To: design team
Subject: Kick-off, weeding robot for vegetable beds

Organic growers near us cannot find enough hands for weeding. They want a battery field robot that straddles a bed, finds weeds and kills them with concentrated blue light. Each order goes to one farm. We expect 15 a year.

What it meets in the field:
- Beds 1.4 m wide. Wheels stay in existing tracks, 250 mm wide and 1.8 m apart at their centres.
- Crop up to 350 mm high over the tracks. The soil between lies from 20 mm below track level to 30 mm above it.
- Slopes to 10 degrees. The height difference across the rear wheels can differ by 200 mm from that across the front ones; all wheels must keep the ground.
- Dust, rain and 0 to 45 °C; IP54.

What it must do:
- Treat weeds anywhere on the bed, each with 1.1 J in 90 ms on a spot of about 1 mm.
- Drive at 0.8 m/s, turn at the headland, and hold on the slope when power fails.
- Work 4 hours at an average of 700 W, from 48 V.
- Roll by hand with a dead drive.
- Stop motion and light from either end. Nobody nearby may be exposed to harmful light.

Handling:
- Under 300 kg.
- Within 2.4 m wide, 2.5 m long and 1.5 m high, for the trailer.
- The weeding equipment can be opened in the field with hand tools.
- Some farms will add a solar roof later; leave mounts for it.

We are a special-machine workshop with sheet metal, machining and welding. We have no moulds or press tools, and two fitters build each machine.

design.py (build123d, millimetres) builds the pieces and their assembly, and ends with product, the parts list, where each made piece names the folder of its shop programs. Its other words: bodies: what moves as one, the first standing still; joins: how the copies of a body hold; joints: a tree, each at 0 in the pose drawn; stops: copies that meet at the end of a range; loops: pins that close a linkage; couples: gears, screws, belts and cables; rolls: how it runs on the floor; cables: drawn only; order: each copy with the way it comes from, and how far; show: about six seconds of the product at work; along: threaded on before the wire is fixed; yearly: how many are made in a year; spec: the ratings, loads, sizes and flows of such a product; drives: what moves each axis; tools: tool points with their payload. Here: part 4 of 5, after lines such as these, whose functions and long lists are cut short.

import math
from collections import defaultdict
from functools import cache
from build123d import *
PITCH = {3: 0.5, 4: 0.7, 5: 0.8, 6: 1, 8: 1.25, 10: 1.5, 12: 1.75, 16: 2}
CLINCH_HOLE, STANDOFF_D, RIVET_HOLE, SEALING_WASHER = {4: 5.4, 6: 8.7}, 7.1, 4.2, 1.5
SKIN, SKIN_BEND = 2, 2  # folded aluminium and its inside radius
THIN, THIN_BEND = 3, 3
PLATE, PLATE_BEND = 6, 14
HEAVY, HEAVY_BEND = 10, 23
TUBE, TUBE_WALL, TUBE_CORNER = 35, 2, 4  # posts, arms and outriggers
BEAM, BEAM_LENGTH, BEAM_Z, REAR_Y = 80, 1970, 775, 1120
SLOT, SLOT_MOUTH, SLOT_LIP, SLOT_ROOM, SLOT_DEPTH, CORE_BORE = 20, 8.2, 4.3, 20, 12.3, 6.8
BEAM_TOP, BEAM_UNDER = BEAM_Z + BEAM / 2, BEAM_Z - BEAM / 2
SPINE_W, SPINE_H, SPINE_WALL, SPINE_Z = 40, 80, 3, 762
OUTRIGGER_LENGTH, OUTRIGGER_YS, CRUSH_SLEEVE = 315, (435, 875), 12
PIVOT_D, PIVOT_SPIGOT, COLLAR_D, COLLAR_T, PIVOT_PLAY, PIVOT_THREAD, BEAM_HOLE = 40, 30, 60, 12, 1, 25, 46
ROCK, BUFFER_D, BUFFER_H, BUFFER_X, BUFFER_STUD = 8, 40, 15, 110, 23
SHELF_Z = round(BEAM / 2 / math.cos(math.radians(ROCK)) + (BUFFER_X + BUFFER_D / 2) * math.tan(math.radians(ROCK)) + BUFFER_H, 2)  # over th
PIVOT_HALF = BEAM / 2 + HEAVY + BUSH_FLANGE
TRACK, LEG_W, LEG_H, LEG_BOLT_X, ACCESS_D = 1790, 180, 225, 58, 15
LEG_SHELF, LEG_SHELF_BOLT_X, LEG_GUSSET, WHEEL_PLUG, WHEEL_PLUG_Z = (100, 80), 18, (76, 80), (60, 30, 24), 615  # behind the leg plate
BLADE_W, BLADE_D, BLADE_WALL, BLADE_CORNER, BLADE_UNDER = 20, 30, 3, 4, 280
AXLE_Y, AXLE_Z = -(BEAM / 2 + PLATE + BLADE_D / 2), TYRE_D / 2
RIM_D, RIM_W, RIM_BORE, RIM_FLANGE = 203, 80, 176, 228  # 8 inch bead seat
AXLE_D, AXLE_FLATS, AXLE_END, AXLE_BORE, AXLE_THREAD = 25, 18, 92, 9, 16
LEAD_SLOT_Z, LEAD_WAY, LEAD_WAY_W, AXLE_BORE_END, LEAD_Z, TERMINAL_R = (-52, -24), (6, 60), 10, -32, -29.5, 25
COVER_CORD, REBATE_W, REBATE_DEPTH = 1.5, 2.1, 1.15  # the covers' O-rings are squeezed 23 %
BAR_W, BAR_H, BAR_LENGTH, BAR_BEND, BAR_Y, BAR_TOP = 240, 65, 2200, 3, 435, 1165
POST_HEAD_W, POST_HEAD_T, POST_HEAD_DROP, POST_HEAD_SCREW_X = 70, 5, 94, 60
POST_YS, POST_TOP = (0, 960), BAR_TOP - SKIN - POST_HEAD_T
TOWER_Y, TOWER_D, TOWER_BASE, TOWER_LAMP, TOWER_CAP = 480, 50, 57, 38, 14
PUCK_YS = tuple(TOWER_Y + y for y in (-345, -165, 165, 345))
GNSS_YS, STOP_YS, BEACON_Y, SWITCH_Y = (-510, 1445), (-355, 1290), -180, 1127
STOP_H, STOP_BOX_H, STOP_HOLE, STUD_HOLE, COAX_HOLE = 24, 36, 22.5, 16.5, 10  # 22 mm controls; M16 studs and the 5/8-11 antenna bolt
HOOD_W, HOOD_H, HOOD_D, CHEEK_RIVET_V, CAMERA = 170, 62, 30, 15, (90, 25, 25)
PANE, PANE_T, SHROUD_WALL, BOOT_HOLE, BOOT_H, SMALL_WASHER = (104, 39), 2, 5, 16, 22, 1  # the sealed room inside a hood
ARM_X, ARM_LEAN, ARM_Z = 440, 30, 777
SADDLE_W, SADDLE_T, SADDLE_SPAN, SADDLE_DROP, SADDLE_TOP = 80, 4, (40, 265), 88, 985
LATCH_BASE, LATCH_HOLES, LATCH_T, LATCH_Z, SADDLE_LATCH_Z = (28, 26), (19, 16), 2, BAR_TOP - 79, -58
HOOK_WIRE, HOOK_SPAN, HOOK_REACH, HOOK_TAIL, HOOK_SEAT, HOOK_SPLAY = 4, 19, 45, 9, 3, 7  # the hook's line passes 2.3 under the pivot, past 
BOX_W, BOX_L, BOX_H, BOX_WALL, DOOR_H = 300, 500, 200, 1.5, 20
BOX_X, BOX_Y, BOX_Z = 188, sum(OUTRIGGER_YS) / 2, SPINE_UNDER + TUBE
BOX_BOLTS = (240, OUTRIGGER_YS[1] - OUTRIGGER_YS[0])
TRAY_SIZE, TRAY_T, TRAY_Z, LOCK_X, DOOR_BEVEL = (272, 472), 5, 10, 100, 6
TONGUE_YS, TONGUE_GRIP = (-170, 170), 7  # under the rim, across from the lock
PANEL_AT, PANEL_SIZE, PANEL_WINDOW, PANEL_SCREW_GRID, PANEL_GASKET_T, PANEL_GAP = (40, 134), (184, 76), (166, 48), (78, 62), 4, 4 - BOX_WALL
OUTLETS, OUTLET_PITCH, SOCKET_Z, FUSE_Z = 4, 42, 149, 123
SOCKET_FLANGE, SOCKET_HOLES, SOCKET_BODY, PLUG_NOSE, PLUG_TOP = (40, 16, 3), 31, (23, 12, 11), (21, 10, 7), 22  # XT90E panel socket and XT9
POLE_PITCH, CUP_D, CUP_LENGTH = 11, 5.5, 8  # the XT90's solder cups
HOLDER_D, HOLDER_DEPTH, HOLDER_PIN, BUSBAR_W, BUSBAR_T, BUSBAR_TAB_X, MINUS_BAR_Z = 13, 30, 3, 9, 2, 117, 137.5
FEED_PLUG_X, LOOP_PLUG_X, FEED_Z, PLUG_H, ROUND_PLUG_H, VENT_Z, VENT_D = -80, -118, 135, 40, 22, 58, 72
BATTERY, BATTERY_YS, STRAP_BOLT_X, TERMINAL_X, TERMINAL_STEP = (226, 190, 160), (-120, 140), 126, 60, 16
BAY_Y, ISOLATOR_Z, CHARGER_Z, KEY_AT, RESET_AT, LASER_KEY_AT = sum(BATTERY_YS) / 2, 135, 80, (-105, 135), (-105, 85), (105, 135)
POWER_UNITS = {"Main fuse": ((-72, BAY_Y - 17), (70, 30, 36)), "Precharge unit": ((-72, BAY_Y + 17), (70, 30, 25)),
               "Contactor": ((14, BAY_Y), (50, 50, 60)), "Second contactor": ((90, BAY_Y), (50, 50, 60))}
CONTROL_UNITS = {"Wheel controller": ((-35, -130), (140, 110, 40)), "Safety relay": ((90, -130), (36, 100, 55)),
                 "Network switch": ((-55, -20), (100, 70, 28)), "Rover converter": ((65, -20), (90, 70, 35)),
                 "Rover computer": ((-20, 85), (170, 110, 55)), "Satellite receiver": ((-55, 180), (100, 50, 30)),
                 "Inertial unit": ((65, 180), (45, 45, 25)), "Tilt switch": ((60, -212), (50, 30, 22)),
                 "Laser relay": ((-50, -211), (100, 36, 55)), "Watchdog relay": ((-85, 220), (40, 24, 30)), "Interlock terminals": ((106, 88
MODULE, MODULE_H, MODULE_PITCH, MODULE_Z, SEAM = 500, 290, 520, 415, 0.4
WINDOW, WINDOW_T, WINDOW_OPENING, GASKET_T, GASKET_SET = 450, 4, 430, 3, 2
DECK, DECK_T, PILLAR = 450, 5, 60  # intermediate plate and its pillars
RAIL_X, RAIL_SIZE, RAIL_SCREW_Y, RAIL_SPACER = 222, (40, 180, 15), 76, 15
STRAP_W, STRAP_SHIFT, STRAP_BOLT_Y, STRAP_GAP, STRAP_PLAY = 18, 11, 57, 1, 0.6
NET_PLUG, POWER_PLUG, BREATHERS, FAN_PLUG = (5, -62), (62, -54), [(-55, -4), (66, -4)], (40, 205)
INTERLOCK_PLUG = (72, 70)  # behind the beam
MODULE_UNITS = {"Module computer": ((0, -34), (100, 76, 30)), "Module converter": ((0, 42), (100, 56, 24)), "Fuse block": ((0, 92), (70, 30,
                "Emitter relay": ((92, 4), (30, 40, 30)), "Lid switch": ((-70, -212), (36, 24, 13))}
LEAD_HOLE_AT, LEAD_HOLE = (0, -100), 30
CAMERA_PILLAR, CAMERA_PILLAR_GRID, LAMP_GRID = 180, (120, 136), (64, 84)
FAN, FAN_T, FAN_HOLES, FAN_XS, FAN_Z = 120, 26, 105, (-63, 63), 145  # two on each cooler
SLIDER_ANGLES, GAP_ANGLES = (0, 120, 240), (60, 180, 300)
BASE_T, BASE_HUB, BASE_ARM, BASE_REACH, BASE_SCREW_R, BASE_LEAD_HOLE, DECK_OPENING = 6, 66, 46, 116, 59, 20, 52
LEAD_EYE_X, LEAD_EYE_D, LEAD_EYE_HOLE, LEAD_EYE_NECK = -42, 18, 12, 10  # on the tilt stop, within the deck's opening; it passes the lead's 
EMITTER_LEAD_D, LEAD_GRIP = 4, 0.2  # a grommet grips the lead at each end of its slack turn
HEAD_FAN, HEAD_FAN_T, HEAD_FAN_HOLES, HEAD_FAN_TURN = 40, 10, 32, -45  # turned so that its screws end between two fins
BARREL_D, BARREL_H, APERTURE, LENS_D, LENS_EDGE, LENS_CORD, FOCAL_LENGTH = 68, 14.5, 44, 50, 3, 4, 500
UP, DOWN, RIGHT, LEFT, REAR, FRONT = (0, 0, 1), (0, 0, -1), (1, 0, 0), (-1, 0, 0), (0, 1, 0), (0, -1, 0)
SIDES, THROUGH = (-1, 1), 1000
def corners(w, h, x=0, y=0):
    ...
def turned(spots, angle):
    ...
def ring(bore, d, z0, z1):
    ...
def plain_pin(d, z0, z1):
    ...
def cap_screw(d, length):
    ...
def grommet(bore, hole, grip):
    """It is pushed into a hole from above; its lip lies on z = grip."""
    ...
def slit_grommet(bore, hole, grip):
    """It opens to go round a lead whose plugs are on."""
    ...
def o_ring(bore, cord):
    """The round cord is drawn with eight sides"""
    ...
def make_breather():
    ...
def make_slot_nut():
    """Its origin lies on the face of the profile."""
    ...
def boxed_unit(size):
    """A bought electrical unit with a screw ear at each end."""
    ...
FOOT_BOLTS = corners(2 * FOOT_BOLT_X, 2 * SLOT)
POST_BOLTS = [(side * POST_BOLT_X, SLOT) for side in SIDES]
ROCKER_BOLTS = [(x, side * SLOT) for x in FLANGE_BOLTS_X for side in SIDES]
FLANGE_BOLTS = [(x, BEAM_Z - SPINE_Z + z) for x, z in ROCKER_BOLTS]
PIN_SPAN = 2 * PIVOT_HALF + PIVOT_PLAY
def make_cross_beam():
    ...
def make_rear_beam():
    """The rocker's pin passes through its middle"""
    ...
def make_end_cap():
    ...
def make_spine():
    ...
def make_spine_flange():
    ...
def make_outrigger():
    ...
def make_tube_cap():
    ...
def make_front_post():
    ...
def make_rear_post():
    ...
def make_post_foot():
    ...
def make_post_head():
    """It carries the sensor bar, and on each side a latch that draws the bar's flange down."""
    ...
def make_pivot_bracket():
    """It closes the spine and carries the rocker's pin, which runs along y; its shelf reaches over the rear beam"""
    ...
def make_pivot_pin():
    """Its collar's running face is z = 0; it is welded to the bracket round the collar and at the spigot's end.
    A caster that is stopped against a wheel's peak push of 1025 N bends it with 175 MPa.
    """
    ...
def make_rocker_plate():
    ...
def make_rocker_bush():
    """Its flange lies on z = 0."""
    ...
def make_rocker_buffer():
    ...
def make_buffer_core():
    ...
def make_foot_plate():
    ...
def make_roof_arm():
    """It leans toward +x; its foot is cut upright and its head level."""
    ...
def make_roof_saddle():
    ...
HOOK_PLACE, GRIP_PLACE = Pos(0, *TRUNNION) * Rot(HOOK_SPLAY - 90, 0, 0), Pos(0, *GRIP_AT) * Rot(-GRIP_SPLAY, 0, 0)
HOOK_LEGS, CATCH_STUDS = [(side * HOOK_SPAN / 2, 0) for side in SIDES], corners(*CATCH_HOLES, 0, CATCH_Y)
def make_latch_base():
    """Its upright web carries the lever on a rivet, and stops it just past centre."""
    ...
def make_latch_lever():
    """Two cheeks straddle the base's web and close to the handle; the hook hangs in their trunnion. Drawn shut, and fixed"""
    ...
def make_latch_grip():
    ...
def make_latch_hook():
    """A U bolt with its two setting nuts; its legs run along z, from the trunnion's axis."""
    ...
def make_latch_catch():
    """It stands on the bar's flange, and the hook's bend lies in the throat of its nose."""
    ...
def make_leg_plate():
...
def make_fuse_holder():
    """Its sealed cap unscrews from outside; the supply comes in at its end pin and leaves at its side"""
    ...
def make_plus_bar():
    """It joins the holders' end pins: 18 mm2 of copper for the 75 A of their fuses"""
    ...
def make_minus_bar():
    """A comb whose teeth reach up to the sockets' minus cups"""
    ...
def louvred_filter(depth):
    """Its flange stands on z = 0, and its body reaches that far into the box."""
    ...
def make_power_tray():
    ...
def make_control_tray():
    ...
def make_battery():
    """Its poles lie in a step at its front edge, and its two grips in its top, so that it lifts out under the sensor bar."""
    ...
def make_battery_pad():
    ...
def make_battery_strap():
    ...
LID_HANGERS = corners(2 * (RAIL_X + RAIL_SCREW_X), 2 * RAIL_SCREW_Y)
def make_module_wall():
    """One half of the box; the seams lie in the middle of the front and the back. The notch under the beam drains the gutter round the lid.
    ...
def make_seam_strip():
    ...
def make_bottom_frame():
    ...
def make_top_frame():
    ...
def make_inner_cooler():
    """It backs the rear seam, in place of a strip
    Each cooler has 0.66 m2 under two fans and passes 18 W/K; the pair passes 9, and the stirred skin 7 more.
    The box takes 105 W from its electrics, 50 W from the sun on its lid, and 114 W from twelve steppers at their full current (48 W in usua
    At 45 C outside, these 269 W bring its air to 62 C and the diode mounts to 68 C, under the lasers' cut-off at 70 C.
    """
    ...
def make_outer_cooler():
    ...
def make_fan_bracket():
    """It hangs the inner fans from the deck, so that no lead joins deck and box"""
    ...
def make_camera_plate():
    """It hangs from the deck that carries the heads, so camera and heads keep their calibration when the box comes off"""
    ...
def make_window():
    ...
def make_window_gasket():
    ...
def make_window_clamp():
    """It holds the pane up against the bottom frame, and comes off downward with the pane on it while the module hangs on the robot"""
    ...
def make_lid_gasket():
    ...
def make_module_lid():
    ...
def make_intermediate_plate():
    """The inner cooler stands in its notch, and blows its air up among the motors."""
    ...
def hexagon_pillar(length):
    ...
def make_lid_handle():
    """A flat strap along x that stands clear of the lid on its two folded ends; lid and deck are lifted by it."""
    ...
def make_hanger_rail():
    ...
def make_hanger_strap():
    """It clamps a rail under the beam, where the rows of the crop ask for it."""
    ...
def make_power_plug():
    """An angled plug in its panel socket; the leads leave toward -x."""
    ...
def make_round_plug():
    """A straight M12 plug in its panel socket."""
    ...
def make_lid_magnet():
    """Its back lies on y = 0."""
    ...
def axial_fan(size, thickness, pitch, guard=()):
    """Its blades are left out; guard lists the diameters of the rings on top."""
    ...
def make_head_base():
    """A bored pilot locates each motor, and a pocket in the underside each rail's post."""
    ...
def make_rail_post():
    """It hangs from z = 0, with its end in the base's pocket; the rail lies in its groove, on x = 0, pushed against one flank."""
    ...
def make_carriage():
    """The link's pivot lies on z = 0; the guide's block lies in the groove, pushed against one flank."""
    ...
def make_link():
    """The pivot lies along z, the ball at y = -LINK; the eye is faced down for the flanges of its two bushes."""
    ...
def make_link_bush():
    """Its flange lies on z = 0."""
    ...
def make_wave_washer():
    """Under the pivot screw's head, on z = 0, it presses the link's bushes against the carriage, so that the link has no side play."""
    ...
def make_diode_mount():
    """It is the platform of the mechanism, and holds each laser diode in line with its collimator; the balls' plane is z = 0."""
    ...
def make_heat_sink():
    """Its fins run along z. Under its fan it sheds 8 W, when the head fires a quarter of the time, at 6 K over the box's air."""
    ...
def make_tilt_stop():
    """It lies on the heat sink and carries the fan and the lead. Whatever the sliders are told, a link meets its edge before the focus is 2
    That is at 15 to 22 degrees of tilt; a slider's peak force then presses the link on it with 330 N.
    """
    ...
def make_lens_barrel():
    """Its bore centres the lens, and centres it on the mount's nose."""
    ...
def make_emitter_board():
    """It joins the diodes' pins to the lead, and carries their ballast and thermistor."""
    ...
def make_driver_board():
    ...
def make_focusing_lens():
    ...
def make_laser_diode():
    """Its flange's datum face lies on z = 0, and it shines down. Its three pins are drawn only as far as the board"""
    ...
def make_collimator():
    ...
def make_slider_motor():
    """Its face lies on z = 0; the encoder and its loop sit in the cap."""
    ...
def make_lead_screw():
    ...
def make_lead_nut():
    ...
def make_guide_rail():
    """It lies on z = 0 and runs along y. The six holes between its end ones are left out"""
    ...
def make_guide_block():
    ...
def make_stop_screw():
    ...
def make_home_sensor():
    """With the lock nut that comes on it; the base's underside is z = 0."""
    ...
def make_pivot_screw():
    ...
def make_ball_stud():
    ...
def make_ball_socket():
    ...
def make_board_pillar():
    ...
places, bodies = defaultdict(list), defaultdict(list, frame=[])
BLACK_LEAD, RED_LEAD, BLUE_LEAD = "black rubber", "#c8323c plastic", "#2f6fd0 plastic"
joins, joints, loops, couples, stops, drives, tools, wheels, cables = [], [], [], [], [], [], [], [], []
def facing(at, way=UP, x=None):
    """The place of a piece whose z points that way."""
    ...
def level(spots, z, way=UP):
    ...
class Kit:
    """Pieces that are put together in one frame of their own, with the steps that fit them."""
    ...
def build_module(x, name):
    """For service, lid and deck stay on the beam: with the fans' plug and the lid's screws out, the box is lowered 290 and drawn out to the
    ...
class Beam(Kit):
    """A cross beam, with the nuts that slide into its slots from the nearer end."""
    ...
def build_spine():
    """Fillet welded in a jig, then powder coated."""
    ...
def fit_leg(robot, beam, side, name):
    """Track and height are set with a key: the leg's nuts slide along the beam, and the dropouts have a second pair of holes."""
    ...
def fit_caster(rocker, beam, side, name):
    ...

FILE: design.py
def fit_rocker(robot):
    """The rear beam rocks in two greased bushes on the spine's pin, so that all four wheels keep the ground; one nut takes it off."""
    kit, beam = Kit("rocker", body="rocker"), Beam("rear beam", "Rear beam", REAR_Y, "rocker")
    kit.add(beam)
    for way, name in ((FRONT, "front"), (REAR, "rear")):
        face = REAR_Y + way[1] * BEAM / 2
        cheek = Kit(name + " rocker plate", facing((0, face, BEAM_Z), way), "rocker")
        plate = cheek.put("Rocker plate")
        cheek.put("Rocker bush", Pos(0, 0, HEAVY), press=[plate])
        kit.add(cheek, way)
        beam.bolt(kit, "Screw M8x20", [(x, face, BEAM_Z + z) for x, z in ROCKER_BOLTS], way, HEAVY)  # tightened with a mandrel in both bushes
    for side, name in zip(SIDES, ("left", "right")):
        fit_caster(kit, beam, side, name)
    beam.close(kit)
    for side in SIDES:
        spot = Pos(side * BUFFER_X, REAR_Y, BEAM_Z + SHELF_Z)
        buffer, _ = robot.unit({"Rocker buffer": "frame", "Buffer core": "frame"}, spot, DOWN)
        robot.fit("Lock nut M8", [spot * Pos(0, 0, HEAVY)])
        stops.append({"joint": "rocker", "at": -side * ROCK, "between": [beam.beam, buffer]})
    robot.add(kit, REAR, PIN_SPAN + 2 * PIVOT_THREAD)
    for piece, y in (("Large washer M16", 0), ("Lock nut M16", 3)):
        robot.fit(piece, [facing((0, REAR_Y - PIVOT_HALF + PIN_SPAN + y, BEAM_Z), REAR)])
    robot.joint("rocker", "hinge", "frame", (0, REAR_Y, BEAM_Z), REAR, range=[-ROCK, ROCK], holds_by="load")  # the ground under the casters sets it


def fit_latch(kit, place):
    hook = place * HOOK_PLACE
    kit.unit(dict.fromkeys(("Latch base", "Latch lever", "Latch grip"), "frame"), place, tuple(Plane(place).z_dir))
    kit.fit("Button screw M4x8", [place * spot for spot in level(corners(*LATCH_HOLES), LATCH_T)])
    kit.fit("Latch hook", [hook])
    kit.fit("Nut M4", [hook * spot for spot in level(HOOK_LEGS, -HOOK_SEAT, DOWN)])


def fit_roof_arm(robot, beam, side, name):
    """It takes a wing of the solar roof, which this build runs without."""
    kit = Kit(name + " roof arm", Pos(side * ARM_X, 0, 0))
    foot = kit.put("Foot plate", facing((0, BEAM / 2, BEAM_Z), REAR))
    arm = kit.put("Roof arm", Pos(0, BEAM / 2 + PLATE, ARM_Z) * Rot(0, 0, 90) * Rot(0, ARM_LEAN, 0), REAR, weld=[foot])
    kit.put("Roof saddle", Pos(0, 0, SADDLE_TOP), weld=[arm])
    fit_latch(kit, facing((0, SADDLE_SPAN[0], SADDLE_TOP + SADDLE_LATCH_Z), FRONT, LEFT))
    robot.add(kit, REAR)
    beam.bolt(robot, "Screw M8x16", [(side * ARM_X + u, BEAM / 2, BEAM_Z + v) for u, v in FOOT_BOLTS], REAR, PLATE)


def build_panel(at):
    """Four fused outlets, wired on the bench; the sockets' flanges and screws are set in sealant."""
    kit, back = Kit("socket panel", at, travel=40), -SOCKET_BODY[2]
    kit.put("Socket plate")
    sockets = [kit.step([kit.copy("Panel socket", Pos(*spot)), *[kit.copy("Socket contact", Pos(*cup, back)) for cup in cups]], UP)
               for spot, *cups in zip(SOCKETS, PLUS_CUPS, MINUS_CUPS)]
    kit.fit("Screw M3x8", level(SOCKET_SCREWS, SOCKET_FLANGE[2]))
    holders = [kit.unit({"Fuse holder": "frame", "Holder pin": ("frame", Pos(*spot, -HOLDER_DEPTH))}, Pos(*spot)) for spot in FUSES]
    joins.extend([contact, body, "press"] for body, *contacts in sockets + holders for contact in contacts)
    kit.fit("Panel nut M16", level(FUSES, -THIN, DOWN))
    kit.put("Minus bar", Pos(0, 0, back - BUSBAR_T), DOWN, solder=[minus for _, _, minus in sockets])
    kit.put("Plus bar", Pos(0, 0, -HOLDER_DEPTH - BUSBAR_T), DOWN, solder=[pin for _, pin in holders])
    for (x, z), (u, v) in zip(FUSES, PLUS_CUPS):
        kit.cable(4, RED_LEAD, (x, z + HOLDER_D / 2, 8 - HOLDER_DEPTH), (u, v - CUP_D / 2, back + 1.5 - CUP_LENGTH))
    return kit, [socket for socket, _, _ in sockets]


def fit_panel(kit, box):
    kit.fit("Standoff M4x4", [BOX_FRONT.location * spot for spot in level(PANEL_SCREWS, -BOX_WALL)], press=[box], way=REAR)
    kit.put("Panel gasket", BOX_FRONT.location * Pos(0, 0, (PANEL_GAP - PANEL_GASKET_T) / 2), FRONT)
    panel, sockets = build_panel(kit.at * PANEL_FACE.location)
    kit.add(panel, FRONT)
    kit.fit("Button screw M4x8", [PANEL_FACE.location * spot for spot in level(PANEL_SCREWS, 0)])
    for spot, socket in zip(SOCKETS, sockets):
        kit.put("Outlet plug", PANEL_FACE.location * Pos(*spot), FRONT, press=[socket])


def fit_enclosure(robot, side):
    kit, power, floor = Kit("", Pos(side * BOX_X, BOX_Y, BOX_Z), travel=190), side < 0, TRAY_Z + TRAY_T
    kit.steps = robot.steps
    on_wall = lambda wall, spots, out=0: [wall.location * Pos(u, v, out) for u, v in spots]
    box = kit.put("Power enclosure" if power else "Control enclosure")
    kit.fit("Sealing washer M8", level(corners(*BOX_BOLTS), BOX_WALL))
    kit.fit("Button screw M8x50", level(corners(*BOX_BOLTS), BOX_WALL + SEALING_WASHER))
    kit.fit("Crush sleeve", level(corners(*BOX_BOLTS), -TUBE_WALL, DOWN))
    kit.fit("Lock nut M8", level(corners(*BOX_BOLTS), -TUBE, DOWN))
    tray = Kit("power tray" if power else "control tray", kit.at)
    plate = tray.put("Power tray" if power else "Control tray", Pos(0, 0, TRAY_Z))
    if power:
        tray.fit("Clinch nut M6", level(STRAP_BOLTS, TRAY_Z, DOWN), press=[plate])
    for piece, (spot, size) in (POWER_UNITS if power else CONTROL_UNITS).items():
        tray.boxed(piece, spot, size, floor)
    kit.add(tray)
    kit.fit("Screw M6x12", level(TRAY_SCREWS, floor))

    kit.travel = 50
    for piece, (wall, at, thread) in (POWER_FITTINGS if power else CONTROL_FITTINGS).items():
        place, = on_wall(wall, [at])
        kit.fit(piece, [place])
        kit.fit(f"Panel nut M{thread}", [place * facing((0, 0, -BOX_WALL), DOWN)])
    if power:
        fit_panel(kit, box)
    else:
        kit.fit("Cable entry", on_wall(BOX_FRONT, [(0, 0)]))
        kit.fit("Button screw M5x12", on_wall(BOX_FRONT, ENTRY_SCREWS, 6))
        for piece, (wall, at) in FILTERS.items():
            place, = on_wall(wall, [at])
            kit.fit(piece, [place])
            kit.fit("Button screw M5x12", [place * spot for spot in level(FILTER_SCREWS, 6)])
    kit.fit("Filter vent", on_wall(BOX_FRONT, POWER_VENTS if power else CONTROL_VENTS))
    hand = Rot(0, 0, 180 * power)
    kit.put("Lock keeper", hand * Pos(0, 0, BOX_TOP))  # it lies over the bay between the packs
    kit.fit("Screw M4x12", [hand * spot for spot in level(KEEPER_SCREWS, BOX_TOP + PLATE)])

    if power:
        kit.travel = 190
        for y, angle in zip(BATTERY_YS, (180, 0)):
            kit.put("Battery", Pos(0, y, floor) * Rot(0, 0, angle))
            pad = kit.put("Battery pad", Pos(0, y, floor))
            kit.put("Battery strap", Pos(0, y, floor), glue=[pad])
        kit.fit("Screw M6x12", level(STRAP_BOLTS, floor + SKIN))
        kit.travel = 50
    door = kit.unit({"Enclosure door": "frame", "Door gasket": "frame"}, hand)
    kit.steps[-1] = {"put": door, "path": [[side * (TONGUE_GRIP + 2), 0, 0], [0, 0, kit.travel]]}
    kit.fit("Lock seal", [hand * Pos(LOCK_X, 0, BOX_H)])
    kit.fit("Door lock", [hand * Pos(LOCK_X, 0, BOX_H + SEALING_WASHER)])
    return kit


def build_bar(latches):
    kit = Kit("sensor bar", Pos(0, BAR_Y, BAR_TOP))
    on_top = lambda ys, z=0, way=UP: level([(0, y - BAR_Y) for y in ys], z, way)
    bar = kit.put("Sensor bar")
    for place in (kit.at.inverse() * latch for latch in latches):
        kit.fit("Clinch stud M4x10", [place * spot for spot in level(CATCH_STUDS, 0)], way=tuple(-Plane(place).z_dir), press=[bar])
        kit.fit("Latch catch", [place])
        kit.fit("Nut M4", [place * spot for spot in level(CATCH_STUDS, SKIN + LATCH_T)])
    kit.fit("Coax grommet", on_top(GNSS_LEAD_YS, -SKIN), press=[bar])
    for angle, name, way in ((0, "front", FRONT), (180, "rear", REAR)):
        place = Rot(0, 0, angle) * END_PLANE.location
        end = Kit(name + " bar end", kit.at * place)
        plate = end.put("Bar end")
        end.fit("Clinch nut M4", level(HOOD_SCREWS, -SKIN, DOWN), press=[plate])
        end.put("Stereo camera", Pos(0, HOOD_V, 0))
        end.fit("Sealing washer M3", level(CAMERA_SCREWS, -SKIN, DOWN))
        end.fit("Screw M3x8", level(CAMERA_SCREWS, -SKIN - SMALL_WASHER, DOWN))
        end.fit("Camera boot", level([(0, HOOD_V)], 0, DOWN), press=[plate])
        end.fit("Hood spacer", level(HOOD_SCREWS, 0))
        hood = Kit(name + " hood", end.at * facing((0, HOOD_V, HOOD_D), DOWN))
        shell = hood.put("Camera hood")
        for x, out in ((-HOOD_W / 2 - SKIN, LEFT), (HOOD_W / 2, RIGHT)):
            hood.put("Hood cheek", facing((x, 0, 0), RIGHT), out)
            hood.fit("Rivet 4x4", [facing((out[0] * (HOOD_W / 2 + SKIN), v, w), out) for v, w in CHEEK_RIVETS])
        pane = hood.put("Camera pane", Pos(0, 0, SKIN), glue=[shell])  # elastic sealant on both faces
        shroud = hood.put("Camera shroud", Pos(0, 0, SKIN + PANE_T), glue=[pane])
        hood.put("Camera gasket", Pos(0, 0, HOOD_D - (GASKET_T + GASKET_SET) / 2), glue=[shroud])
        end.add(hood)
        end.fit("Screw M4x35", level(HOOD_SCREWS, HOOD_D))
        kit.add(end, way)
        for out in (LEFT, RIGHT):
            kit.fit("Rivet 4x4", [place * facing((out[0] * BAR_W / 2, v, w), out) for v, w in END_RIVETS])
        kit.fit("Rivet 4x4", level(turned(LIP_RIVETS, angle), 0))
    for y, angle in zip(GNSS_YS, (0, 180)):
        kit.put("Satellite antenna", on_top([y])[0] * Rot(0, 0, angle))
    kit.fit("Antenna bolt", on_top(GNSS_YS, -SKIN, DOWN))
    kit.fit("Puck antenna", on_top(PUCK_YS))
    kit.fit("Beacon", on_top([BEACON_Y]))
    kit.fit("Main switch", on_top([SWITCH_Y]))
    lamps = ("Green lamp", "Amber lamp", "Red lamp", "Tower cap")
    kit.unit({"Tower base": "frame", **{lamp: ("frame", on_top([TOWER_Y], TOWER_BASE + k * TOWER_LAMP)[0]) for k, lamp in enumerate(lamps)}}, on_top([TOWER_Y])[0])
    kit.fit("Panel nut M16", on_top(STUD_YS, -SKIN, DOWN))
    for y in STOP_YS:
        kit.unit({"Stop button": "frame", "Stop knob": ("frame", on_top([y], STOP_H)[0])}, on_top([y])[0])
    kit.fit("Stop box", on_top(STOP_YS, -SKIN, DOWN))
    kit.fit("Button screw M4x8", on_top(STOP_SCREW_YS))
    return kit


def fit_bar(robot, beam):
    kit = Kit("front post")
    foot = kit.put("Post foot", Pos(0, POST_YS[0], BEAM_TOP))
    post = kit.put("Front post", Pos(0, POST_YS[0], BEAM_TOP + PLATE), weld=[foot])
    kit.put("Post head", Pos(0, POST_YS[0], POST_TOP), weld=[post])
    robot.add(kit)
    beam.bolt(robot, "Button screw M8x16", [(x, y, BEAM_TOP) for x, y in POST_BOLTS], UP, PLATE)
    latches = [facing((side * (BAR_W / 2 - SKIN), y, LATCH_Z), (side, 0, 0), (0, side, 0)) for y in POST_YS for side in SIDES]
    robot.add(build_bar(latches))
    robot.fit("Button screw M5x8", level([(side * POST_HEAD_SCREW_X, y) for y in POST_YS for side in SIDES], BAR_TOP))
    for place in latches:
        fit_latch(robot, place)


def hang_module(robot, beam, column, module):
    """The middle module is bolted to the slots; the outer ones hang in straps, set against stop screws."""
    x, thickness = column * MODULE_PITCH, RAIL_SIZE[2]
    rails = [Pos(x, 0, BEAM_UNDER) * Rot(0, 0, angle) * Pos(RAIL_X, 0, 0) for angle in (180, 0)]
    for side, rail in zip(SIDES, rails):
        robot.put("Hanger rail", rail, DOWN)
        if column:
            strap_x = x + side * (RAIL_X + (STRAP_SHIFT if side == column else -STRAP_SHIFT))
            robot.put("Hanger strap", Pos(strap_x, 0, BEAM_UNDER), clamp=[beam.beam])
            robot.fit("Screw M6x16", level([(strap_x, s * STRAP_BOLT_Y) for s in SIDES], BEAM_UNDER + STRAP_GAP + THIN))
            beam.bolt(robot, "Button screw M8x10", [(strap_x + STRAP_W / 2 + 7.5, -BEAM / 2, BEAM_Z + s * SLOT) for s in SIDES], FRONT, 0)
        else:
            beam.bolt(robot, "Screw M8x25", [(x + side * RAIL_X, s * SLOT, BEAM_UNDER) for s in SIDES], DOWN, thickness)
    module.fit("Hanger spacer", level(LID_HANGERS, MODULE_H))
    robot.add(module, DOWN)
    robot.fit("Screw M6x40", level([(x + u, v) for u, v in LID_HANGERS], BEAM_UNDER))


# Supply rails
#   48 V, 2 x 30 Ah: the plus leads of both packs, each behind its own protection, go only to the isolator; all else, the charger too, lies behind it.
#   From the isolator to the fuse block: 10 A by the feed plug to the rover converter, 25 A to the charger's socket, and 80 A through two contactors
#   in series to the socket panel's plus bar. From there each outlet has a slow fuse: 15 A for each module, and 30 A, on the right, for the wheel
#   controller (2 x 11 A, 25 A peak). The minus bar takes their returns back to the fuse block.
#   The precharge unit bridges the second contactor with 47 ohm (1 A), and closes it at 90 %. Until then the module converters are off and the wheel
#   controller's logic runs on 24 V, so the bus takes 20 mA: its 4 mF head for 47 V, and pass 43.2 V after 0.5 s.
#   24 V, 5 A from the rover converter (2.5 A taken): relays, contactor coils, brakes, wheel controller's logic, filter fan, tower and beacon.
#   12 V, 10 A from the same: computer, switch, receiver and inertial unit.
#   24 V, 25 A from each module's converter, through its fuse block: computer with camera and illuminators (2 A, fused at 5 A), four cooler fans
#   (0.8 A, fused at 2 A) and four driver boards (3 A at their peak, fused at 5 A).
#   24 V armed, through the emitter relay and the fuse block: the four boards' current sources (2 A each while the head fires, fused at 3 A).
# What reaches what
#   Wheel motor, brake and encoder: a channel of the wheel controller, by a hybrid lead (3 x 2 and 6 x 0.2 mm2) through the axle and the wheel plug.
#   Slider motor with its encoder, and home switch: the head's driver board, by a lead each. Laser diodes, thermistor and head fan: that board, by the slack lead.
#   Driver boards: one bus lead each (3 x 0.75 mm2 and an RS-485 pair) from the fuse block. Camera and illuminators: the module computer (fed by 2 x 0.75 mm2).
#   Main switch: the rover converter's remote input; with it off, the relays, the contactors and the brakes drop too.
#   Modules: the network switch, by the blue leads and their plugs. Power: a plug at the lid, and one at the socket panel.
#   Each module's interlock lead runs to the interlock terminals with four pairs: converter enable, emitter relay's coil, its mirror contact, its lamp contact.
#   Converter enable: 24 V through the second contactor's make contact, by the loop plug, so that the modules start only when the precharge is over.
#   Antennas, cameras, beacon and the tower's red and green lamps: receiver, switch and computer, by the black leads.
# Stop circuit
#   Stop buttons, key switch and tilt switch lie in series in both channels of the safety relay; after a stop it needs the reset button, and refuses if a
#   contactor has welded. Its contacts open both contactors (by the loop plug), both safe-torque-off inputs of the wheel controller, the brakes' only
#   supply (two in series) and the laser relay's. So motors that run on downhill can feed neither brakes nor modules, and the springs close the brakes:
#   2 x 140 N m give 1440 N at the tyres, against 500 N on 12 degrees.
# Laser interlock
#   The robot drives with the laser key out and the lasers dead. Laser key and watchdog relay lie in series in both channels of the laser relay, whose
#   contacts feed each emitter relay's coil through its lid switch. The rover computer pulses the watchdog only while its cameras see no person or animal
#   near, and every module's camera sees soil in its focus range and nothing reaching in. After a break the key must be turned to start again, and
#   the relay refuses if an emitter relay has welded. The amber lamp hangs on the emitter relays' lamp contacts, in parallel: it burns while any is closed.
#   The gap under the modules stays open for the crop; while the amber lamp burns, the ground round the robot is a Class 4 laser area.
def lay_cables(robot, power, control, hubs):
    floor, front, entry = TRAY_Z + TRAY_T, BOX_Y - BOX_L / 2, iter(ENTRY_HOLES)
    taken = defaultdict(int)

    def terminal(kit, piece):
        """The next free terminal on top of a unit."""
        (x, y), (w, d, h) = {**POWER_UNITS, **CONTROL_UNITS}[piece]
        across = max(2, int(w // 16))
        row, k = divmod(taken[piece], across)
        taken[piece] += 1
        return kit.point(x + (k - (across - 1) / 2) * 14, y - d / 2 + 12 + 14 * row, floor + h)

    def enter(d, finish, piece, *points, bend=50):
        """From outside through the next hole of the cable entry, to a unit in the control enclosure."""
        u, v = next(entry)
        x, _, z = control.point(u, 0, v)
        end = terminal(control, piece)
        robot.cable(d, finish, *points, (x, front - 70, z), (x, front + 30, z), (*end[:2], z), end, bend=bend)

    def link(kit, d, finish, a, b, rise=110):
        a, b = terminal(kit, a), terminal(kit, b)
        robot.cable(d, finish, a, (*a[:2], BOX_Z + rise), (*b[:2], BOX_Z + rise), b)

    sockets = [power.point(*PANEL_FACE.from_local_coords((*spot, PLUG_TOP))) for spot in SOCKETS]
    pair, ridge = ((RED_LEAD, -1), (BLACK_LEAD, 1)), BEAM_TOP + 8
    for (x, y, z), column in zip(sockets, (-1, 0, 1)):
        plug = Vector(column * MODULE_PITCH + POWER_PLUG[0], POWER_PLUG[1], MODULE_Z + MODULE_H + 15)
        for finish, k in pair:
            drop, along = column * MODULE_PITCH - 128 + 3 * k, [(-170 + 3 * k, 36 + 3 * k, ridge)] if column < 0 else [(70, 44 + 3 * k, ridge)] if column else []
            climb = [(drop + (60 if column < 0 else -60), 40 + 3 * k, ridge)] if column else []
            under_beam = [plug + (-32, 3 * k, 0), plug + (-42 + k, 3 * k, 0), plug + (-66 + k, 30 + 3 * k, 0), (drop, plug.Y + 30 + 3 * k, plug.Z)]
            robot.cable(4, finish, *under_beam, (drop, 58, plug.Z), (drop, 58, ridge), *climb, *along,
                        (x + 5 * k + 30, 220, ridge + 20), (x + 5 * k, y - 50, z), (x + 5 * k, y, z), bend=30)
    for hub, side in zip(hubs, SIDES):
        out = [hub.point(*p) for p in ((TERMINAL_R, 0, LEAD_Z), (0, 0, LEAD_Z), (0, 0, -AXLE_END - 25))]
        x, plug = out[-1][0], Vector(side * TRACK / 2, WHEEL_PLUG[2] / 2 - BEAM / 2, WHEEL_PLUG_Z)
        low, high = plug - (0, 0, WHEEL_PLUG[1] / 2), plug + (-side * 20, 0, WHEEL_PLUG[1] / 2)
        robot.cable(8, BLACK_LEAD, *out, (x, AXLE_Y, AXLE_Z + 240), (x, plug.Y, low.Z - 90), low - (0, 0, 40), low, bend=24.5)
        enter(8, BLACK_LEAD, "Wheel controller", high, high + (0, 0, 30), (x + side * 6, plug.Y, high.Z + 30), (x + side * 6, AXLE_Y, BEAM_UNDER - 20),
              (x + side * 6, AXLE_Y, ridge + 10), (x, 30, ridge + 10), (side * 110, 50, ridge + 6), (side * 20 + 50, 230, ridge), bend=25)
    arches = {-1: [(0, 0, 150), (110, 70, 160), (190, 105, 104), (440, 125, 102)],
              0: [(0, 0, 112), (45, 40, 112), (55, 260, 105)],
              1: [(0, 0, 150), (-90, 75, 135), (-230, 170, 105)]}
    for column, loop in arches.items():
        plug = Vector(column * MODULE_PITCH + NET_PLUG[0], NET_PLUG[1], MODULE_Z + MODULE_H + ROUND_PLUG_H)
        enter(6, BLUE_LEAD, "Network switch", plug, *[plug + step for step in loop], bend=150)
    x, y, z = sockets[3]
    for finish, k in pair:
        enter(5, finish, "Wheel controller", (x + 5 * k, y, z), (x + 5 * k, y - 75 + 6 * k, z), (0, y - 110 + 8 * k, ridge + 15))
    for k, (u, out, d, piece) in enumerate(((FEED_PLUG_X, PLUG_H, 7, "Rover converter"), (LOOP_PLUG_X, ROUND_PLUG_H, 5, "Safety relay"))):
        x, y, z = power.point(u, -BOX_L / 2 - out, FEED_Z)
        enter(d, BLACK_LEAD, piece, (x, y, z), (x, front - 100 - 12 * k, z), (0, front - 160 - 12 * k, ridge + 15))

    for column in (-1, 0, 1):
        plug = Vector(column * MODULE_PITCH + INTERLOCK_PLUG[0], INTERLOCK_PLUG[1], MODULE_Z + MODULE_H + ROUND_PLUG_H)
        behind_beam = [(column * 170, plug.Y, plug.Z + 26), (column * 100, 130, ridge)] if column else [(plug.X, 130, ridge)]
        enter(5, BLACK_LEAD, "Interlock terminals", plug, plug + (0, 0, 26), *behind_beam, (60 + 12 * column, 240, ridge + 8), bend=20)

    under, hang = BAR_TOP - 12, BAR_TOP - BAR_H - 8
    lens = END_PLANE.from_local_coords((0, HOOD_V, 0))
    for end, (way, post, extra, piece) in enumerate(((1, POST_YS[0], BEACON_Y, "Rover computer"), (-1, POST_YS[1], SWITCH_Y, "Rover converter"))):
        gnss, camera = GNSS_YS[end], Vector(0, BAR_Y + way * lens.Y, BAR_TOP + lens.Z)
        starts = [("Rover computer", [camera, camera + (0, way * 21, 21), camera + (0, way * 45, 16), (0, camera.Y + way * 120, hang + 20)]),
                  ("Satellite receiver", [(0, gnss + way * 64, BAR_TOP + 14), (0, GNSS_LEAD_YS[end], BAR_TOP + 14), (0, GNSS_LEAD_YS[end], hang + 10)]),
                  ("Safety relay", [(0, STOP_YS[end], under), (0, STOP_YS[end], hang)]), (piece, [(0, extra, under), (0, extra, hang)])]
        for k, (unit, points) in enumerate(starts):
            x, z = 23 + 4 * (k % 2), hang - 10 - 5 * (k // 2)
            if way > 0:
                points += [(x, STOP_YS[0] + 15 + 15 * k, z - 26)] * (points[-1][1] < extra)  # the bundle sags under the bar
                down = [(x + 10, post + 110, z - 70), (x + 50, 250, ridge + 30 + 5 * k)]
            else:
                down = [(x - 20, post - 70, z - 20), (x - 20, post - 90, ridge + 5 * k), (x - 20, 300, ridge + 5 * k)]
            enter(4, BLACK_LEAD, unit, *points, (x, post - way * 50, z), (x, post + way * 30, z), *down, bend=13 if k < 2 else 40)
    for k, y in enumerate((*PUCK_YS, TOWER_Y)):
        if y < front:
            down = [(0, y, BOX_Z + 130 + 60 * k)]
        elif y == TOWER_Y:
            down = [(0, y, BOX_Z + BOX_H + 70), (20, front - 90, BOX_Z + BOX_H)]
        else:
            down = [(0, y, ridge + 22 + 5 * k), (0, 290, ridge + 22 + 5 * k)]
        enter(4, BLACK_LEAD, "Interlock terminals" if y == TOWER_Y else "Network switch", (0, y, under), *down, bend=150)

    for piece in ("Rover computer", "Network switch", "Satellite receiver", "Inertial unit", "Safety relay", "Wheel controller"):
        link(control, 4, RED_LEAD, "Rover converter", piece)
    for piece in ("Network switch", "Wheel controller", "Satellite receiver", "Inertial unit"):
        link(control, 4, BLUE_LEAD, "Rover computer", piece)
    link(control, 4, BLACK_LEAD, "Tilt switch", "Safety relay")
    link(control, 4, BLACK_LEAD, "Safety relay", "Wheel controller")  # safe torque off
    link(control, 4, RED_LEAD, "Safety relay", "Wheel controller")  # the brakes' supply
    link(control, 4, RED_LEAD, "Safety relay", "Laser relay")
    for piece in ("Rover computer", "Laser relay"):
        link(control, 4, BLACK_LEAD, "Watchdog relay", piece)
    for piece in ("Laser relay", "Safety relay", "Rover computer"):  # arming; converter enable and 24 V; red and green lamps
        link(control, 4, BLACK_LEAD, "Interlock terminals", piece)

    def to_wall(kit, d, finish, piece, wall, at, depth=12, *by):
        """From a unit to the back of what stands in a wall; by lists the corners between them, as x and y."""
        start, end = terminal(kit, piece), wall.from_local_coords((*at, -depth))
        corners_between = [kit.point(x, y, end.Z) for x, y in by or [tuple(end - wall.z_dir * 3 * d)[:2]]]
        robot.cable(d, finish, start, (*start[:2], BOX_Z + end.Z), *corners_between, kit.point(*end), bend=3.2 * d)

    for piece, (wall, at, _) in CONTROL_FITTINGS.items():
        to_wall(control, 4, BLACK_LEAD, "Laser relay" if piece == "Laser key" else "Safety relay", wall, at)
    to_wall(control, 3, RED_LEAD, "Rover converter", *FILTERS["Filter fan"], 45)

    # In the power enclosure the leads meet in the bay, and run forward beside the front pack.
    beside, ahead = STRAP_BOLT_X + 4, 26 - BOX_L / 2
    for way, y in zip((1, -1), BATTERY_YS):
        plus, minus = [Vector(power.point(side * way * TERMINAL_X, y + way * (BATTERY[1] / 2 - 15), floor + BATTERY[2] - TERMINAL_STEP + 6)) for side in SIDES]
        bar, inlet = terminal(power, "Main fuse"), Vector(power.point(*BOX_LEFT.from_local_coords((way * 4 - BAY_Y, ISOLATOR_Z + 5, -12))))
        robot.cable(6, RED_LEAD, plus, (plus.X, inlet.Y, plus.Z), inlet + (55, 0, plus.Z - inlet.Z), inlet + (15, 0, 0), inlet, bend=18)
        robot.cable(6, BLACK_LEAD, minus, minus + (0, way * 38, 0), (*bar[:2], BOX_Z + floor + 80), bar, bend=20)
    to_wall(power, 6, RED_LEAD, "Main fuse", BOX_LEFT, (-BAY_Y, ISOLATOR_Z - 6))
    link(power, 6, RED_LEAD, "Main fuse", "Contactor")
    to_wall(power, 6, BLACK_LEAD, "Main fuse", *POWER_FITTINGS["Charger socket"][:2])
    link(power, 6, RED_LEAD, "Contactor", "Second contactor")
    link(power, 4, RED_LEAD, "Precharge unit", "Second contactor")
    link(power, 4, BLACK_LEAD, "Precharge unit", "Contactor")
    for piece, finish, z, depth in (("Second contactor", RED_LEAD, FUSE_Z, HOLDER_DEPTH), ("Main fuse", BLACK_LEAD, MINUS_BAR_Z, SOCKET_BODY[2])):
        to_wall(power, 6, finish, piece, PANEL_FACE, (BUSBAR_TAB_X, z), depth + BUSBAR_T, (beside, BAY_Y), (beside, ahead + 74), (BUSBAR_TAB_X, ahead + 20))
    to_wall(power, 4, RED_LEAD, "Main fuse", *POWER_FITTINGS["Feed plug"][:2], 12, (-beside, BAY_Y), (-beside, ahead), (FEED_PLUG_X, ahead))
    to_wall(power, 4, BLACK_LEAD, "Precharge unit", *POWER_FITTINGS["Loop plug"][:2], 12, (6 - beside, BAY_Y), (6 - beside, ahead + 20), (LOOP_PLUG_X, ahead))
    to_wall(power, 3, BLACK_LEAD, "Second contactor", BOX_FRONT, (LOOP_PLUG_X, FEED_Z - 4), 12,
            (6 - beside, BAY_Y - 20), (6 - beside, ahead + 20), (LOOP_PLUG_X, ahead))  # its make contact


robot, front_beam = Kit("robot", travel=100), Beam("front beam", "Cross beam", 0, "frame")
robot.add(front_beam)
robot.add(build_spine(), REAR)

front_beam.bolt(robot, "Screw M8x20", [(x, BEAM / 2, SPINE_Z + z) for x, z in FLANGE_BOLTS], REAR, HEAVY)
hubs = [fit_leg(robot, front_beam, side, name) for side, name in zip(SIDES, ("left", "right"))]
fit_rocker(robot)
for side, name in zip(SIDES, ("left", "right")):
    fit_roof_arm(robot, front_beam, side, name)
for column in (-1, 0, 1):
    hang_module(robot, front_beam, column, build_module(column * MODULE_PITCH, f"module {column + 2}"))
control_box, power_box = [fit_enclosure(robot, side) for side in (1, -1)]
fit_bar(robot, front_beam)
front_beam.close(robot)
lay_cables(robot, power_box, control_box, hubs)


WEEDS = ("module 1 head 1", "module 2 head 3", "module 3 head 2")


def aim(turn):
    sliders = [f"{head} slider {k + 1}" for head in WEEDS for k in range(len(SLIDER_ANGLES))]
    return {name: round(14 * (math.cos(math.radians(120 * k + 70 * (k // 3) + turn)) + math.sin(math.radians(turn)))) for k, name in enumerate(sliders)}


show = [{"move": {"roll": 500}, "seconds": 1.5}, {"move": aim(90), "seconds": 0.8}, {"light": True, "seconds": 0.5}, {"move": aim(270), "seconds": 0.8},
        {"light": True, "seconds": 0.5}, {"move": dict.fromkeys(aim(0), 0), "seconds": 0.6}, {"move": {"roll": 1000}, "seconds": 1.5}]


def made(folder, material, finish, **more):
    return {"folder": folder, "material": material, "finish": finish, **more}


def bought(name, finish, grams, **more):
    return {"bought": name, "finish": finish, "grams": grams, **more}


def fastener(name):
    return {"bought": name, "finish": "stainless steel"}


def tapped(d, spots, z0, z1, male=False, pitch=None):
    return [{"male": male, "d": d, "pitch": pitch or PITCH[d], "from": [x, y, z0], "to": [x, y, z1]} for x, y in spots]


def stud(d, z0, z1, pitch=None):
    return tapped(d, [(0, 0)], z0, z1, True, pitch)


def pillar_threads(length):
    return tapped(5, [(0, 0)], 0, 14) + tapped(5, [(0, 0)], length, length - 14)


def box_threads(hand, bosses):
    in_walls = [{"male": False, "d": d, "pitch": pitch, "from": list(wall.from_local_coords((u, v, 0))), "to": list(wall.from_local_coords((u, v, -6)))}
                for wall, spots, d, pitch in bosses for u, v in spots]
    return in_walls + tapped(6, TRAY_SCREWS, TRAY_Z, 2) + tapped(4, [(hand * x, y) for x, y in KEEPER_SCREWS], BOX_TOP, BOX_TOP - 7)


def copies(piece, shape):
    return [place * shape for place in places[piece]]


ALU, ALU_SHEET, ALU_PROFILE = "aluminium 6061-T6", "aluminium 5052-H32", "aluminium 6063-T6"
STEEL, S355 = "mild steel S235", "structural steel S355"
BLACK_ANODISED, BLACK, GREY, WHITE = "black anodised", "black paint", "#b4bcc8 paint", "#e8ebee paint"
STAINLESS, ANODISED, ZINC, LIGHT_GREY, INCH_PITCH = "stainless steel 303", "anodised aluminium", "zinc steel", "#ccd6de paint", 25.4 / 11
LATCH, DOOR = "latch-type toggle clamp 40323, 1.6 kN", "lift-off enclosure door 500 x 300 with foamed-in gasket"
BUFFER = "rubber-metal buffer 40 x 15, one stud M8"
PANEL_SOCKET, FUSE_HOLDER = "panel socket XT90E, 2 poles 40 A", "panel fuse holder M16, 32 A, IP67, with its slow fuse 6.3 x 32"
CONTACTOR = "contactor 48 V 100 A with mirror contact and auxiliary make contact, coil 24 V with diode"
WHEEL_MOTOR = "frameless brushless motor 115 mm, 48 V 500 W, 1.6 N m"
BRAKE, ENCODER = "spring-applied slim hollow brake 2 N m, 24 V 11 W, with floating disc", "inductive absolute ring encoder, 16 bits, RS-485, gap 0.4 to 1.2"
REDUCER = "hollow cycloidal reducer 70:1, housing output, with its bearings and seals, 120 N m, 300 N m peak"
CASTER_WHEEL, TAPER_BEARING = "caster wheel with ribbed tyre 4.00-4, foam filled", "taper roller bearing 32005, 25 x 47 x 15"
TOWER, STOP = "signal tower 50 mm, 24 V 4 W, red, amber and green", "emergency stop button 22 mm, two break contacts"
STEPPER = "NEMA 17 closed-loop stepper motor 24 V 1.5 A 0.4 N m, with encoder, built-in step and direction driver, Tr8x8 lead screw and nut"
GUIDE = "miniature linear guide MGN9C, rail 155 long"
BALL_JOINT = "wide-angle ball joint M4, 10 mm ball, spring loaded, thread lock"
SIGNAL_PLUG = "A-coded plug and panel socket M12, 8 poles 24 V 2 A, IP67"

if __name__ == "__main__":
    assembly = Compound(children=[
        *copies("Cross beam", make_cross_beam()),  # Cross beam
        *copies("Rear beam", make_rear_beam()),  # Rear beam
        *copies("End cap", make_end_cap()),  # End cap
        *copies("Slot nut", make_slot_nut()),  # Slot nut
        *copies("Spine", make_spine()),  # Spine
        *copies("Outrigger", make_outrigger()),  # Outrigger
        *copies("Tube cap", make_tube_cap()),  # Tube cap
        *copies("Rear post", make_rear_post()),  # Rear post
        *copies("Front post", make_front_post()),  # Front post
        *copies("Post foot", make_post_foot()),  # Post foot
        *copies("Post head", make_post_head()),  # Post head
        *copies("Foot plate", make_foot_plate()),  # Foot plate
        *copies("Roof arm", make_roof_arm()),  # Roof arm
        *copies("Roof saddle", make_roof_saddle()),  # Roof saddle
        *copies("Caster post", make_caster_post()),  # Caster post
        *copies("Stud plate", make_stud_plate()),  # Stud plate
        *copies("Spine flange", make_spine_flange()),  # Spine flange
        *copies("Pivot bracket", make_pivot_bracket()),  # Pivot bracket
        *copies("Rocker plate", make_rocker_plate()),  # Rocker plate
        *copies("Pivot pin", make_pivot_pin()),  # Pivot pin
        *copies("Rocker bush", make_rocker_bush()),  # Rocker bush
        *copies("Rocker buffer", make_rocker_buffer()),  # Rocker buffer
        *copies("Buffer core", make_buffer_core()),  # Buffer core
        *copies("Large washer M16", ring(17, 50, 0, 3)),  # Large washer M16
        *copies("Blade sleeve", ring(8.4, CRUSH_SLEEVE, BLADE_WALL - BLADE_W, 0)),  # Blade sleeve
        *copies("Sealing washer M8", ring(8.02, 16, 0, SEALING_WASHER)),  # Sealing washer M8
        *copies("Crush sleeve", ring(8.4, CRUSH_SLEEVE, 0, TUBE - TUBE_WALL)),  # Crush sleeve
        *copies("Hood spacer", ring(4.3, 8, 0, HOOD_D - SKIN)),  # Hood spacer
        *copies("Lead grommet", slit_grommet(EMITTER_LEAD_D - LEAD_GRIP, BASE_LEAD_HOLE, BASE_T)),  # Lead grommet
        *copies("Eye grommet", slit_grommet(EMITTER_LEAD_D - LEAD_GRIP, LEAD_EYE_HOLE, THIN)),  # Eye grommet
        *copies("Deck grommet", grommet(24, LEAD_HOLE, DECK_T)),  # Deck grommet
        *copies("Coax grommet", grommet(4.2, COAX_HOLE, SKIN)),  # Coax grommet
        *copies("Latch base", make_latch_base()),  # Latch base
        *copies("Latch lever", make_latch_lever()),  # Latch lever
        *copies("Latch hook", make_latch_hook()),  # Latch hook
        *copies("Latch catch", make_latch_catch()),  # Latch catch
        *copies("Latch grip", make_latch_grip()),  # Latch grip
        *copies("Leg face plate", make_leg_face_plate()),  # Leg face plate
        *copies("Leg plate", make_leg_plate()),  # Leg plate
        *copies("Leg cap", make_leg_cap()),  # Leg cap
        *copies("Leg shelf", make_leg_shelf()),  # Leg shelf
        *copies("Leg gusset", make_leg_gusset()),  # Leg gusset
        *copies("Wheel plug", boxed_unit(WHEEL_PLUG)),  # Wheel plug
        *copies("Fork blade", make_fork_blade()),  # Fork blade
        *copies("Dropout", make_dropout()),  # Dropout
        *copies("Drive axle", make_drive_axle()),  # Drive axle
        *copies("Motor can", make_motor_can()),  # Motor can
        *copies("Rotor sleeve", make_rotor_sleeve()),  # Rotor sleeve
        *copies("Rotor spacer", make_rotor_spacer()),  # Rotor spacer
        *copies("Rotor shim", make_rotor_shim()),  # Rotor shim
        *copies("Seal sleeve", make_seal_sleeve()),  # Seal sleeve
        *copies("Hub shell", make_hub_shell()),  # Hub shell
        *copies("Hub cover", make_hub_cover()),  # Hub cover
        *copies("Drive cover", make_drive_cover()),  # Drive cover
        *copies("Can key", make_can_key()),  # Can key
        *copies("Wheel stator", make_wheel_stator()),  # Wheel stator
        *copies("Wheel rotor", make_wheel_rotor()),  # Wheel rotor
        *copies("Brake field", make_brake_field()),  # Brake field
        *copies("Brake disc", make_brake_disc()),  # Brake disc
        *copies("Encoder reader", make_encoder_reader()),  # Encoder reader
        *copies("Encoder ring", make_encoder_ring()),  # Encoder ring
        *copies("Reducer carrier", make_reducer_carrier()),  # Reducer carrier
        *copies("Reducer input", make_reducer_input()),  # Reducer input
        *copies("Reducer ring", make_reducer_ring()),  # Reducer ring
        *copies("Lip seal", make_lip_seal()),  # Lip seal
        *copies("Cover O-ring", o_ring(RIM_BORE, COVER_CORD)),  # Cover O-ring
        *copies("Drive tyre", make_drive_tyre()),  # Drive tyre
        *copies("Swivel plate", make_swivel_plate()),  # Swivel plate
        *copies("Swivel housing", make_swivel_housing()),  # Swivel housing
        *copies("Swivel cap", make_swivel_cap()),  # Swivel cap
        *copies("Kingpin", make_kingpin()),  # Kingpin
        *copies("Race spacer", make_race_spacer()),  # Race spacer
        *copies("Fork crown", make_fork_crown()),  # Fork crown
        *copies("Fork leg", make_fork_leg()),  # Fork leg
        *copies("Caster axle", make_caster_axle()),  # Caster axle
        *copies("Caster spacer", make_caster_spacer()),  # Caster spacer
        *copies("Caster rim", make_caster_rim()),  # Caster rim
        *copies("Caster tyre", make_caster_tyre()),  # Caster tyre
        *copies("Bearing 6004 inner ring", bearing_ring(6004, False)),  # Bearing 6004 inner ring
        *copies("Bearing 6004 outer ring", bearing_ring(6004, True)),  # Bearing 6004 outer ring
        *copies("Bearing 6205 inner ring", bearing_ring(6205, False)),  # Bearing 6205 inner ring
        *copies("Bearing 6205 outer ring", bearing_ring(6205, True)),  # Bearing 6205 outer ring
        *copies("Bearing 6805 inner ring", bearing_ring(6805, False)),  # Bearing 6805 inner ring
        *copies("Bearing 6805 outer ring", bearing_ring(6805, True)),  # Bearing 6805 outer ring
        *copies("Bearing 32005 inner ring", bearing_ring(32005, False)),  # Bearing 32005 inner ring
        *copies("Bearing 32005 outer ring", bearing_ring(32005, True)),  # Bearing 32005 outer ring
        *copies("Sensor bar", make_sensor_bar()),  # Sensor bar
        *copies("Bar end", make_bar_end()),  # Bar end
        *copies("Camera hood", make_camera_hood()),  # Camera hood
        *copies("Hood cheek", make_hood_cheek()),  # Hood cheek
        *copies("Camera pane", make_camera_pane()),  # Camera pane
        *copies("Camera shroud", make_camera_shroud()),  # Camera shroud
        *copies("Camera gasket", make_camera_gasket()),  # Camera gasket
        *copies("Camera boot", make_camera_boot()),  # Camera boot
        *copies("Sealing washer M3", ring(3.02, 7, 0, SMALL_WASHER)),  # Sealing washer M3
        *copies("Stereo camera", make_stereo_camera()),  # Stereo camera
        *copies("Satellite antenna", make_satellite_antenna()),  # Satellite antenna
        *copies("Antenna bolt", make_antenna_bolt()),  # Antenna bolt
        *copies("Puck antenna", stepped_unit(95, 9, 90, 82, 30, 8)),  # Puck antenna
        *copies("Beacon", stepped_unit(52, 8, 38, 32, 52, 12)),  # Beacon
        *copies("Main switch", panel_unit(46, 40, 30, 8)),  # Main switch
        *copies("Tower base", panel_unit(TOWER_D, TOWER_D, TOWER_BASE, 1)),  # Tower base
        *copies("Green lamp", tower_segment(TOWER_LAMP)),  # Green lamp
        *copies("Amber lamp", tower_segment(TOWER_LAMP)),  # Amber lamp
        *copies("Red lamp", tower_segment(TOWER_LAMP)),  # Red lamp
        *copies("Tower cap", tower_segment(TOWER_CAP)),  # Tower cap
        *copies("Stop button", panel_unit(30, 28, STOP_H, 1, 22)),  # Stop button
        *copies("Stop knob", make_stop_knob()),  # Stop knob
        *copies("Stop box", make_stop_box()),  # Stop box
        *copies("Panel nut M12", panel_nut(12)),  # Panel nut M12
        *copies("Panel nut M16", panel_nut(16)),  # Panel nut M16
        *copies("Panel nut M22", panel_nut(22)),  # Panel nut M22
        *copies("Power enclosure", make_power_enclosure()),  # Power enclosure
        *copies("Control enclosure", make_control_enclosure()),  # Control enclosure
        *copies("Enclosure door", make_enclosure_door()),  # Enclosure door
        *copies("Door gasket", make_door_gasket()),  # Door gasket
        *copies("Lock keeper", make_lock_keeper()),  # Lock keeper
        *copies("Lock seal", ring(8, 16, -0.15, SEALING_WASHER + 0.15)),  # Lock seal
        *copies("Door lock", make_door_lock()),  # Door lock
        *copies("Filter vent", make_filter_vent()),  # Filter vent
        *copies("Cable entry", make_cable_entry()),  # Cable entry
        *copies("Socket plate", make_socket_plate()),  # Socket plate
        *copies("Panel gasket", make_panel_gasket()),  # Panel gasket
        *copies("Panel socket", make_panel_socket()),  # Panel socket
        *copies("Socket contact", plain_pin(CUP_D, -CUP_LENGTH, SOCKET_BODY[2] - PLUG_NOSE[2])),  # Socket contact
        *copies("Outlet plug", make_outlet_plug()),  # Outlet plug
        *copies("Fuse holder", make_fuse_holder()),  # Fuse holder
        *copies("Holder pin", plain_pin(HOLDER_PIN, -2 * BUSBAR_T, 2 * HOLDER_PIN)),  # Holder pin
        *copies("Plus bar", make_plus_bar()),  # Plus bar
        *copies("Minus bar", make_minus_bar()),  # Minus bar
        *copies("Feed plug", panel_unit(22, 18, PLUG_H, 3)),  # Feed plug
        *copies("Loop plug", make_round_plug()),  # Loop plug
        *copies("Battery isolator", panel_unit(60, 46, 36, 8, 22)),  # Battery isolator
        *copies("Charger socket", panel_unit(32, 30, 20, 2, 22)),  # Charger socket
        *copies("Key switch", panel_unit(30, 28, 16, 1, 22)),  # Key switch
        *copies("Laser key", panel_unit(30, 28, 16, 1, 22)),  # Laser key
        *copies("Reset button", panel_unit(30, 28, 12, 2, 22)),  # Reset button
        *copies("Filter fan", louvred_filter(45)),  # Filter fan
        *copies("Outlet filter", louvred_filter(10)),  # Outlet filter
        *copies("Power tray", make_power_tray()),  # Power tray
        *copies("Control tray", make_control_tray()),  # Control tray
        *copies("Battery strap", make_battery_strap()),  # Battery strap
        *copies("Battery pad", make_battery_pad()),  # Battery pad
        *copies("Battery", make_battery()),  # Battery
        *copies("Main fuse", boxed_unit(POWER_UNITS["Main fuse"][1])),  # Main fuse
        *copies("Contactor", boxed_unit(POWER_UNITS["Contactor"][1])),  # Contactor
        *copies("Second contactor", boxed_unit(POWER_UNITS["Second contactor"][1])),  # Second contactor
        *copies("Precharge unit", boxed_unit(POWER_UNITS["Precharge unit"][1])),  # Precharge unit
        *copies("Wheel controller", boxed_unit(CONTROL_UNITS["Wheel controller"][1])),  # Wheel controller
        *copies("Safety relay", boxed_unit(CONTROL_UNITS["Safety relay"][1])),  # Safety relay
        *copies("Network switch", boxed_unit(CONTROL_UNITS["Network switch"][1])),  # Network switch
        *copies("Rover converter", boxed_unit(CONTROL_UNITS["Rover converter"][1])),  # Rover converter
        *copies("Rover computer", boxed_unit(CONTROL_UNITS["Rover computer"][1])),  # Rover computer
        *copies("Satellite receiver", boxed_unit(CONTROL_UNITS["Satellite receiver"][1])),  # Satellite receiver
        *copies("Inertial unit", boxed_unit(CONTROL_UNITS["Inertial unit"][1])),  # Inertial unit
        *copies("Tilt switch", boxed_unit(CONTROL_UNITS["Tilt switch"][1])),  # Tilt switch
        *copies("Laser relay", boxed_unit(CONTROL_UNITS["Laser relay"][1])),  # Laser relay
        *copies("Watchdog relay", boxed_unit(CONTROL_UNITS["Watchdog relay"][1])),  # Watchdog relay
        *copies("Interlock terminals", boxed_unit(CONTROL_UNITS["Interlock terminals"][1])),  # Interlock terminals
        *copies("Hanger rail", make_hanger_rail()),  # Hanger rail
        *copies("Hanger strap", make_hanger_strap()),  # Hanger strap
        *copies("Hanger spacer", ring(6.4, 16, 0, RAIL_SPACER)),  # Hanger spacer
        *copies("Module wall", make_module_wall()),  # Module wall
        *copies("Seam strip", make_seam_strip()),  # Seam strip
        *copies("Inner cooler", make_inner_cooler()),  # Inner cooler
        *copies("Outer cooler", make_outer_cooler()),  # Outer cooler
        *copies("Fan bracket", make_fan_bracket()),  # Fan bracket
        *copies("Camera plate", make_camera_plate()),  # Camera plate
        *copies("Bottom frame", make_bottom_frame()),  # Bottom frame
        *copies("Top frame", make_top_frame()),  # Top frame
        *copies("Window clamp", make_window_clamp()),  # Window clamp
        *copies("Window gasket", make_window_gasket()),  # Window gasket
        *copies("Lid gasket", make_lid_gasket()),  # Lid gasket
        *copies("Module lid", make_module_lid()),  # Module lid
        *copies("Window", make_window()),  # Window
        *copies("Lid handle", make_lid_handle()),  # Lid handle
        *copies("Intermediate plate", make_intermediate_plate()),  # Intermediate plate
        *copies("Deck pillar", hexagon_pillar(PILLAR)),  # Deck pillar
        *copies("Camera pillar", hexagon_pillar(CAMERA_PILLAR)),  # Camera pillar
        *copies("Network plug", make_round_plug()),  # Network plug
        *copies("Fan plug", make_round_plug()),  # Fan plug
        *copies("Interlock plug", make_round_plug()),  # Interlock plug
        *copies("Breather", make_breather()),  # Breather
        *copies("Power plug", make_power_plug()),  # Power plug
        *copies("Illuminator", panel_unit(40, 40, 16, 2, 12)),  # Illuminator
        *copies("Cooler fan", axial_fan(FAN, FAN_T, FAN_HOLES, range(62, FAN - 10, 14))),  # Cooler fan
        *copies("Module computer", boxed_unit(MODULE_UNITS["Module computer"][1])),  # Module computer
        *copies("Module converter", boxed_unit(MODULE_UNITS["Module converter"][1])),  # Module converter
        *copies("Fuse block", boxed_unit(MODULE_UNITS["Fuse block"][1])),  # Fuse block
        *copies("Emitter relay", boxed_unit(MODULE_UNITS["Emitter relay"][1])),  # Emitter relay
        *copies("Lid switch", boxed_unit(MODULE_UNITS["Lid switch"][1])),  # Lid switch
        *copies("Lid magnet", make_lid_magnet()),  # Lid magnet
        *copies("Head base", make_head_base()),  # Head base
        *copies("Rail post", make_rail_post()),  # Rail post
        *copies("Carriage", make_carriage()),  # Carriage
        *copies("Link", make_link()),  # Link
        *copies("Link bush", make_link_bush()),  # Link bush
        *copies("Wave washer", make_wave_washer()),  # Wave washer
        *copies("Diode mount", make_diode_mount()),  # Diode mount
        *copies("Heat sink", make_heat_sink()),  # Heat sink
        *copies("Tilt stop", make_tilt_stop()),  # Tilt stop
        *copies("Head fan", axial_fan(HEAD_FAN, HEAD_FAN_T, HEAD_FAN_HOLES)),  # Head fan
        *copies("Lens barrel", make_lens_barrel()),  # Lens barrel
        *copies("Emitter board", make_emitter_board()),  # Emitter board
        *copies("Driver board", make_driver_board()),  # Driver board
        *copies("Focusing lens", make_focusing_lens()),  # Focusing lens
        *copies("Laser diode", make_laser_diode()),  # Laser diode
        *copies("Collimator", make_collimator()),  # Collimator
        *copies("Lens O-ring", o_ring(LENS_D - 2 * LENS_CORD, LENS_CORD)),  # Lens O-ring
        *copies("Slider motor", make_slider_motor()),  # Slider motor
        *copies("Lead screw", make_lead_screw()),  # Lead screw
        *copies("Lead nut", make_lead_nut()),  # Lead nut
        *copies("Guide rail", make_guide_rail()),  # Guide rail
        *copies("Guide block", make_guide_block()),  # Guide block
        *copies("Stop screw", make_stop_screw()),  # Stop screw
        *copies("Home sensor", make_home_sensor()),  # Home sensor
        *copies("Pivot screw", make_pivot_screw()),  # Pivot screw
        *copies("Ball stud", make_ball_stud()),  # Ball stud
        *copies("Ball socket", make_ball_socket()),  # Ball socket
        *copies("Board pillar", make_board_pillar()),  # Board pillar
        *copies("Screw M3x8", cap_screw(3, 8)),  # Screw M3x8
        *copies("Screw M3x10", cap_screw(3, 10)),  # Screw M3x10
        *copies("Screw M3x16", cap_screw(3, 16)),  # Screw M3x16
        *copies("Screw M3x60", cap_screw(3, 60)),  # Screw M3x60
        *copies("Screw M4x8", cap_screw(4, 8)),  # Screw M4x8
        *copies("Screw M4x12", cap_screw(4, 12)),  # Screw M4x12
        *copies("Screw M4x14", cap_screw(4, 14)),  # Screw M4x14
        *copies("Screw M4x35", cap_screw(4, 35)),  # Screw M4x35
        *copies("Screw M4x60", cap_screw(4, 60)),  # Screw M4x60
        *copies("Screw M5x16", cap_screw(5, 16)),  # Screw M5x16
        *copies("Screw M6x12", cap_screw(6, 12)),  # Screw M6x12
        *copies("Screw M6x16", cap_screw(6, 16)),  # Screw M6x16
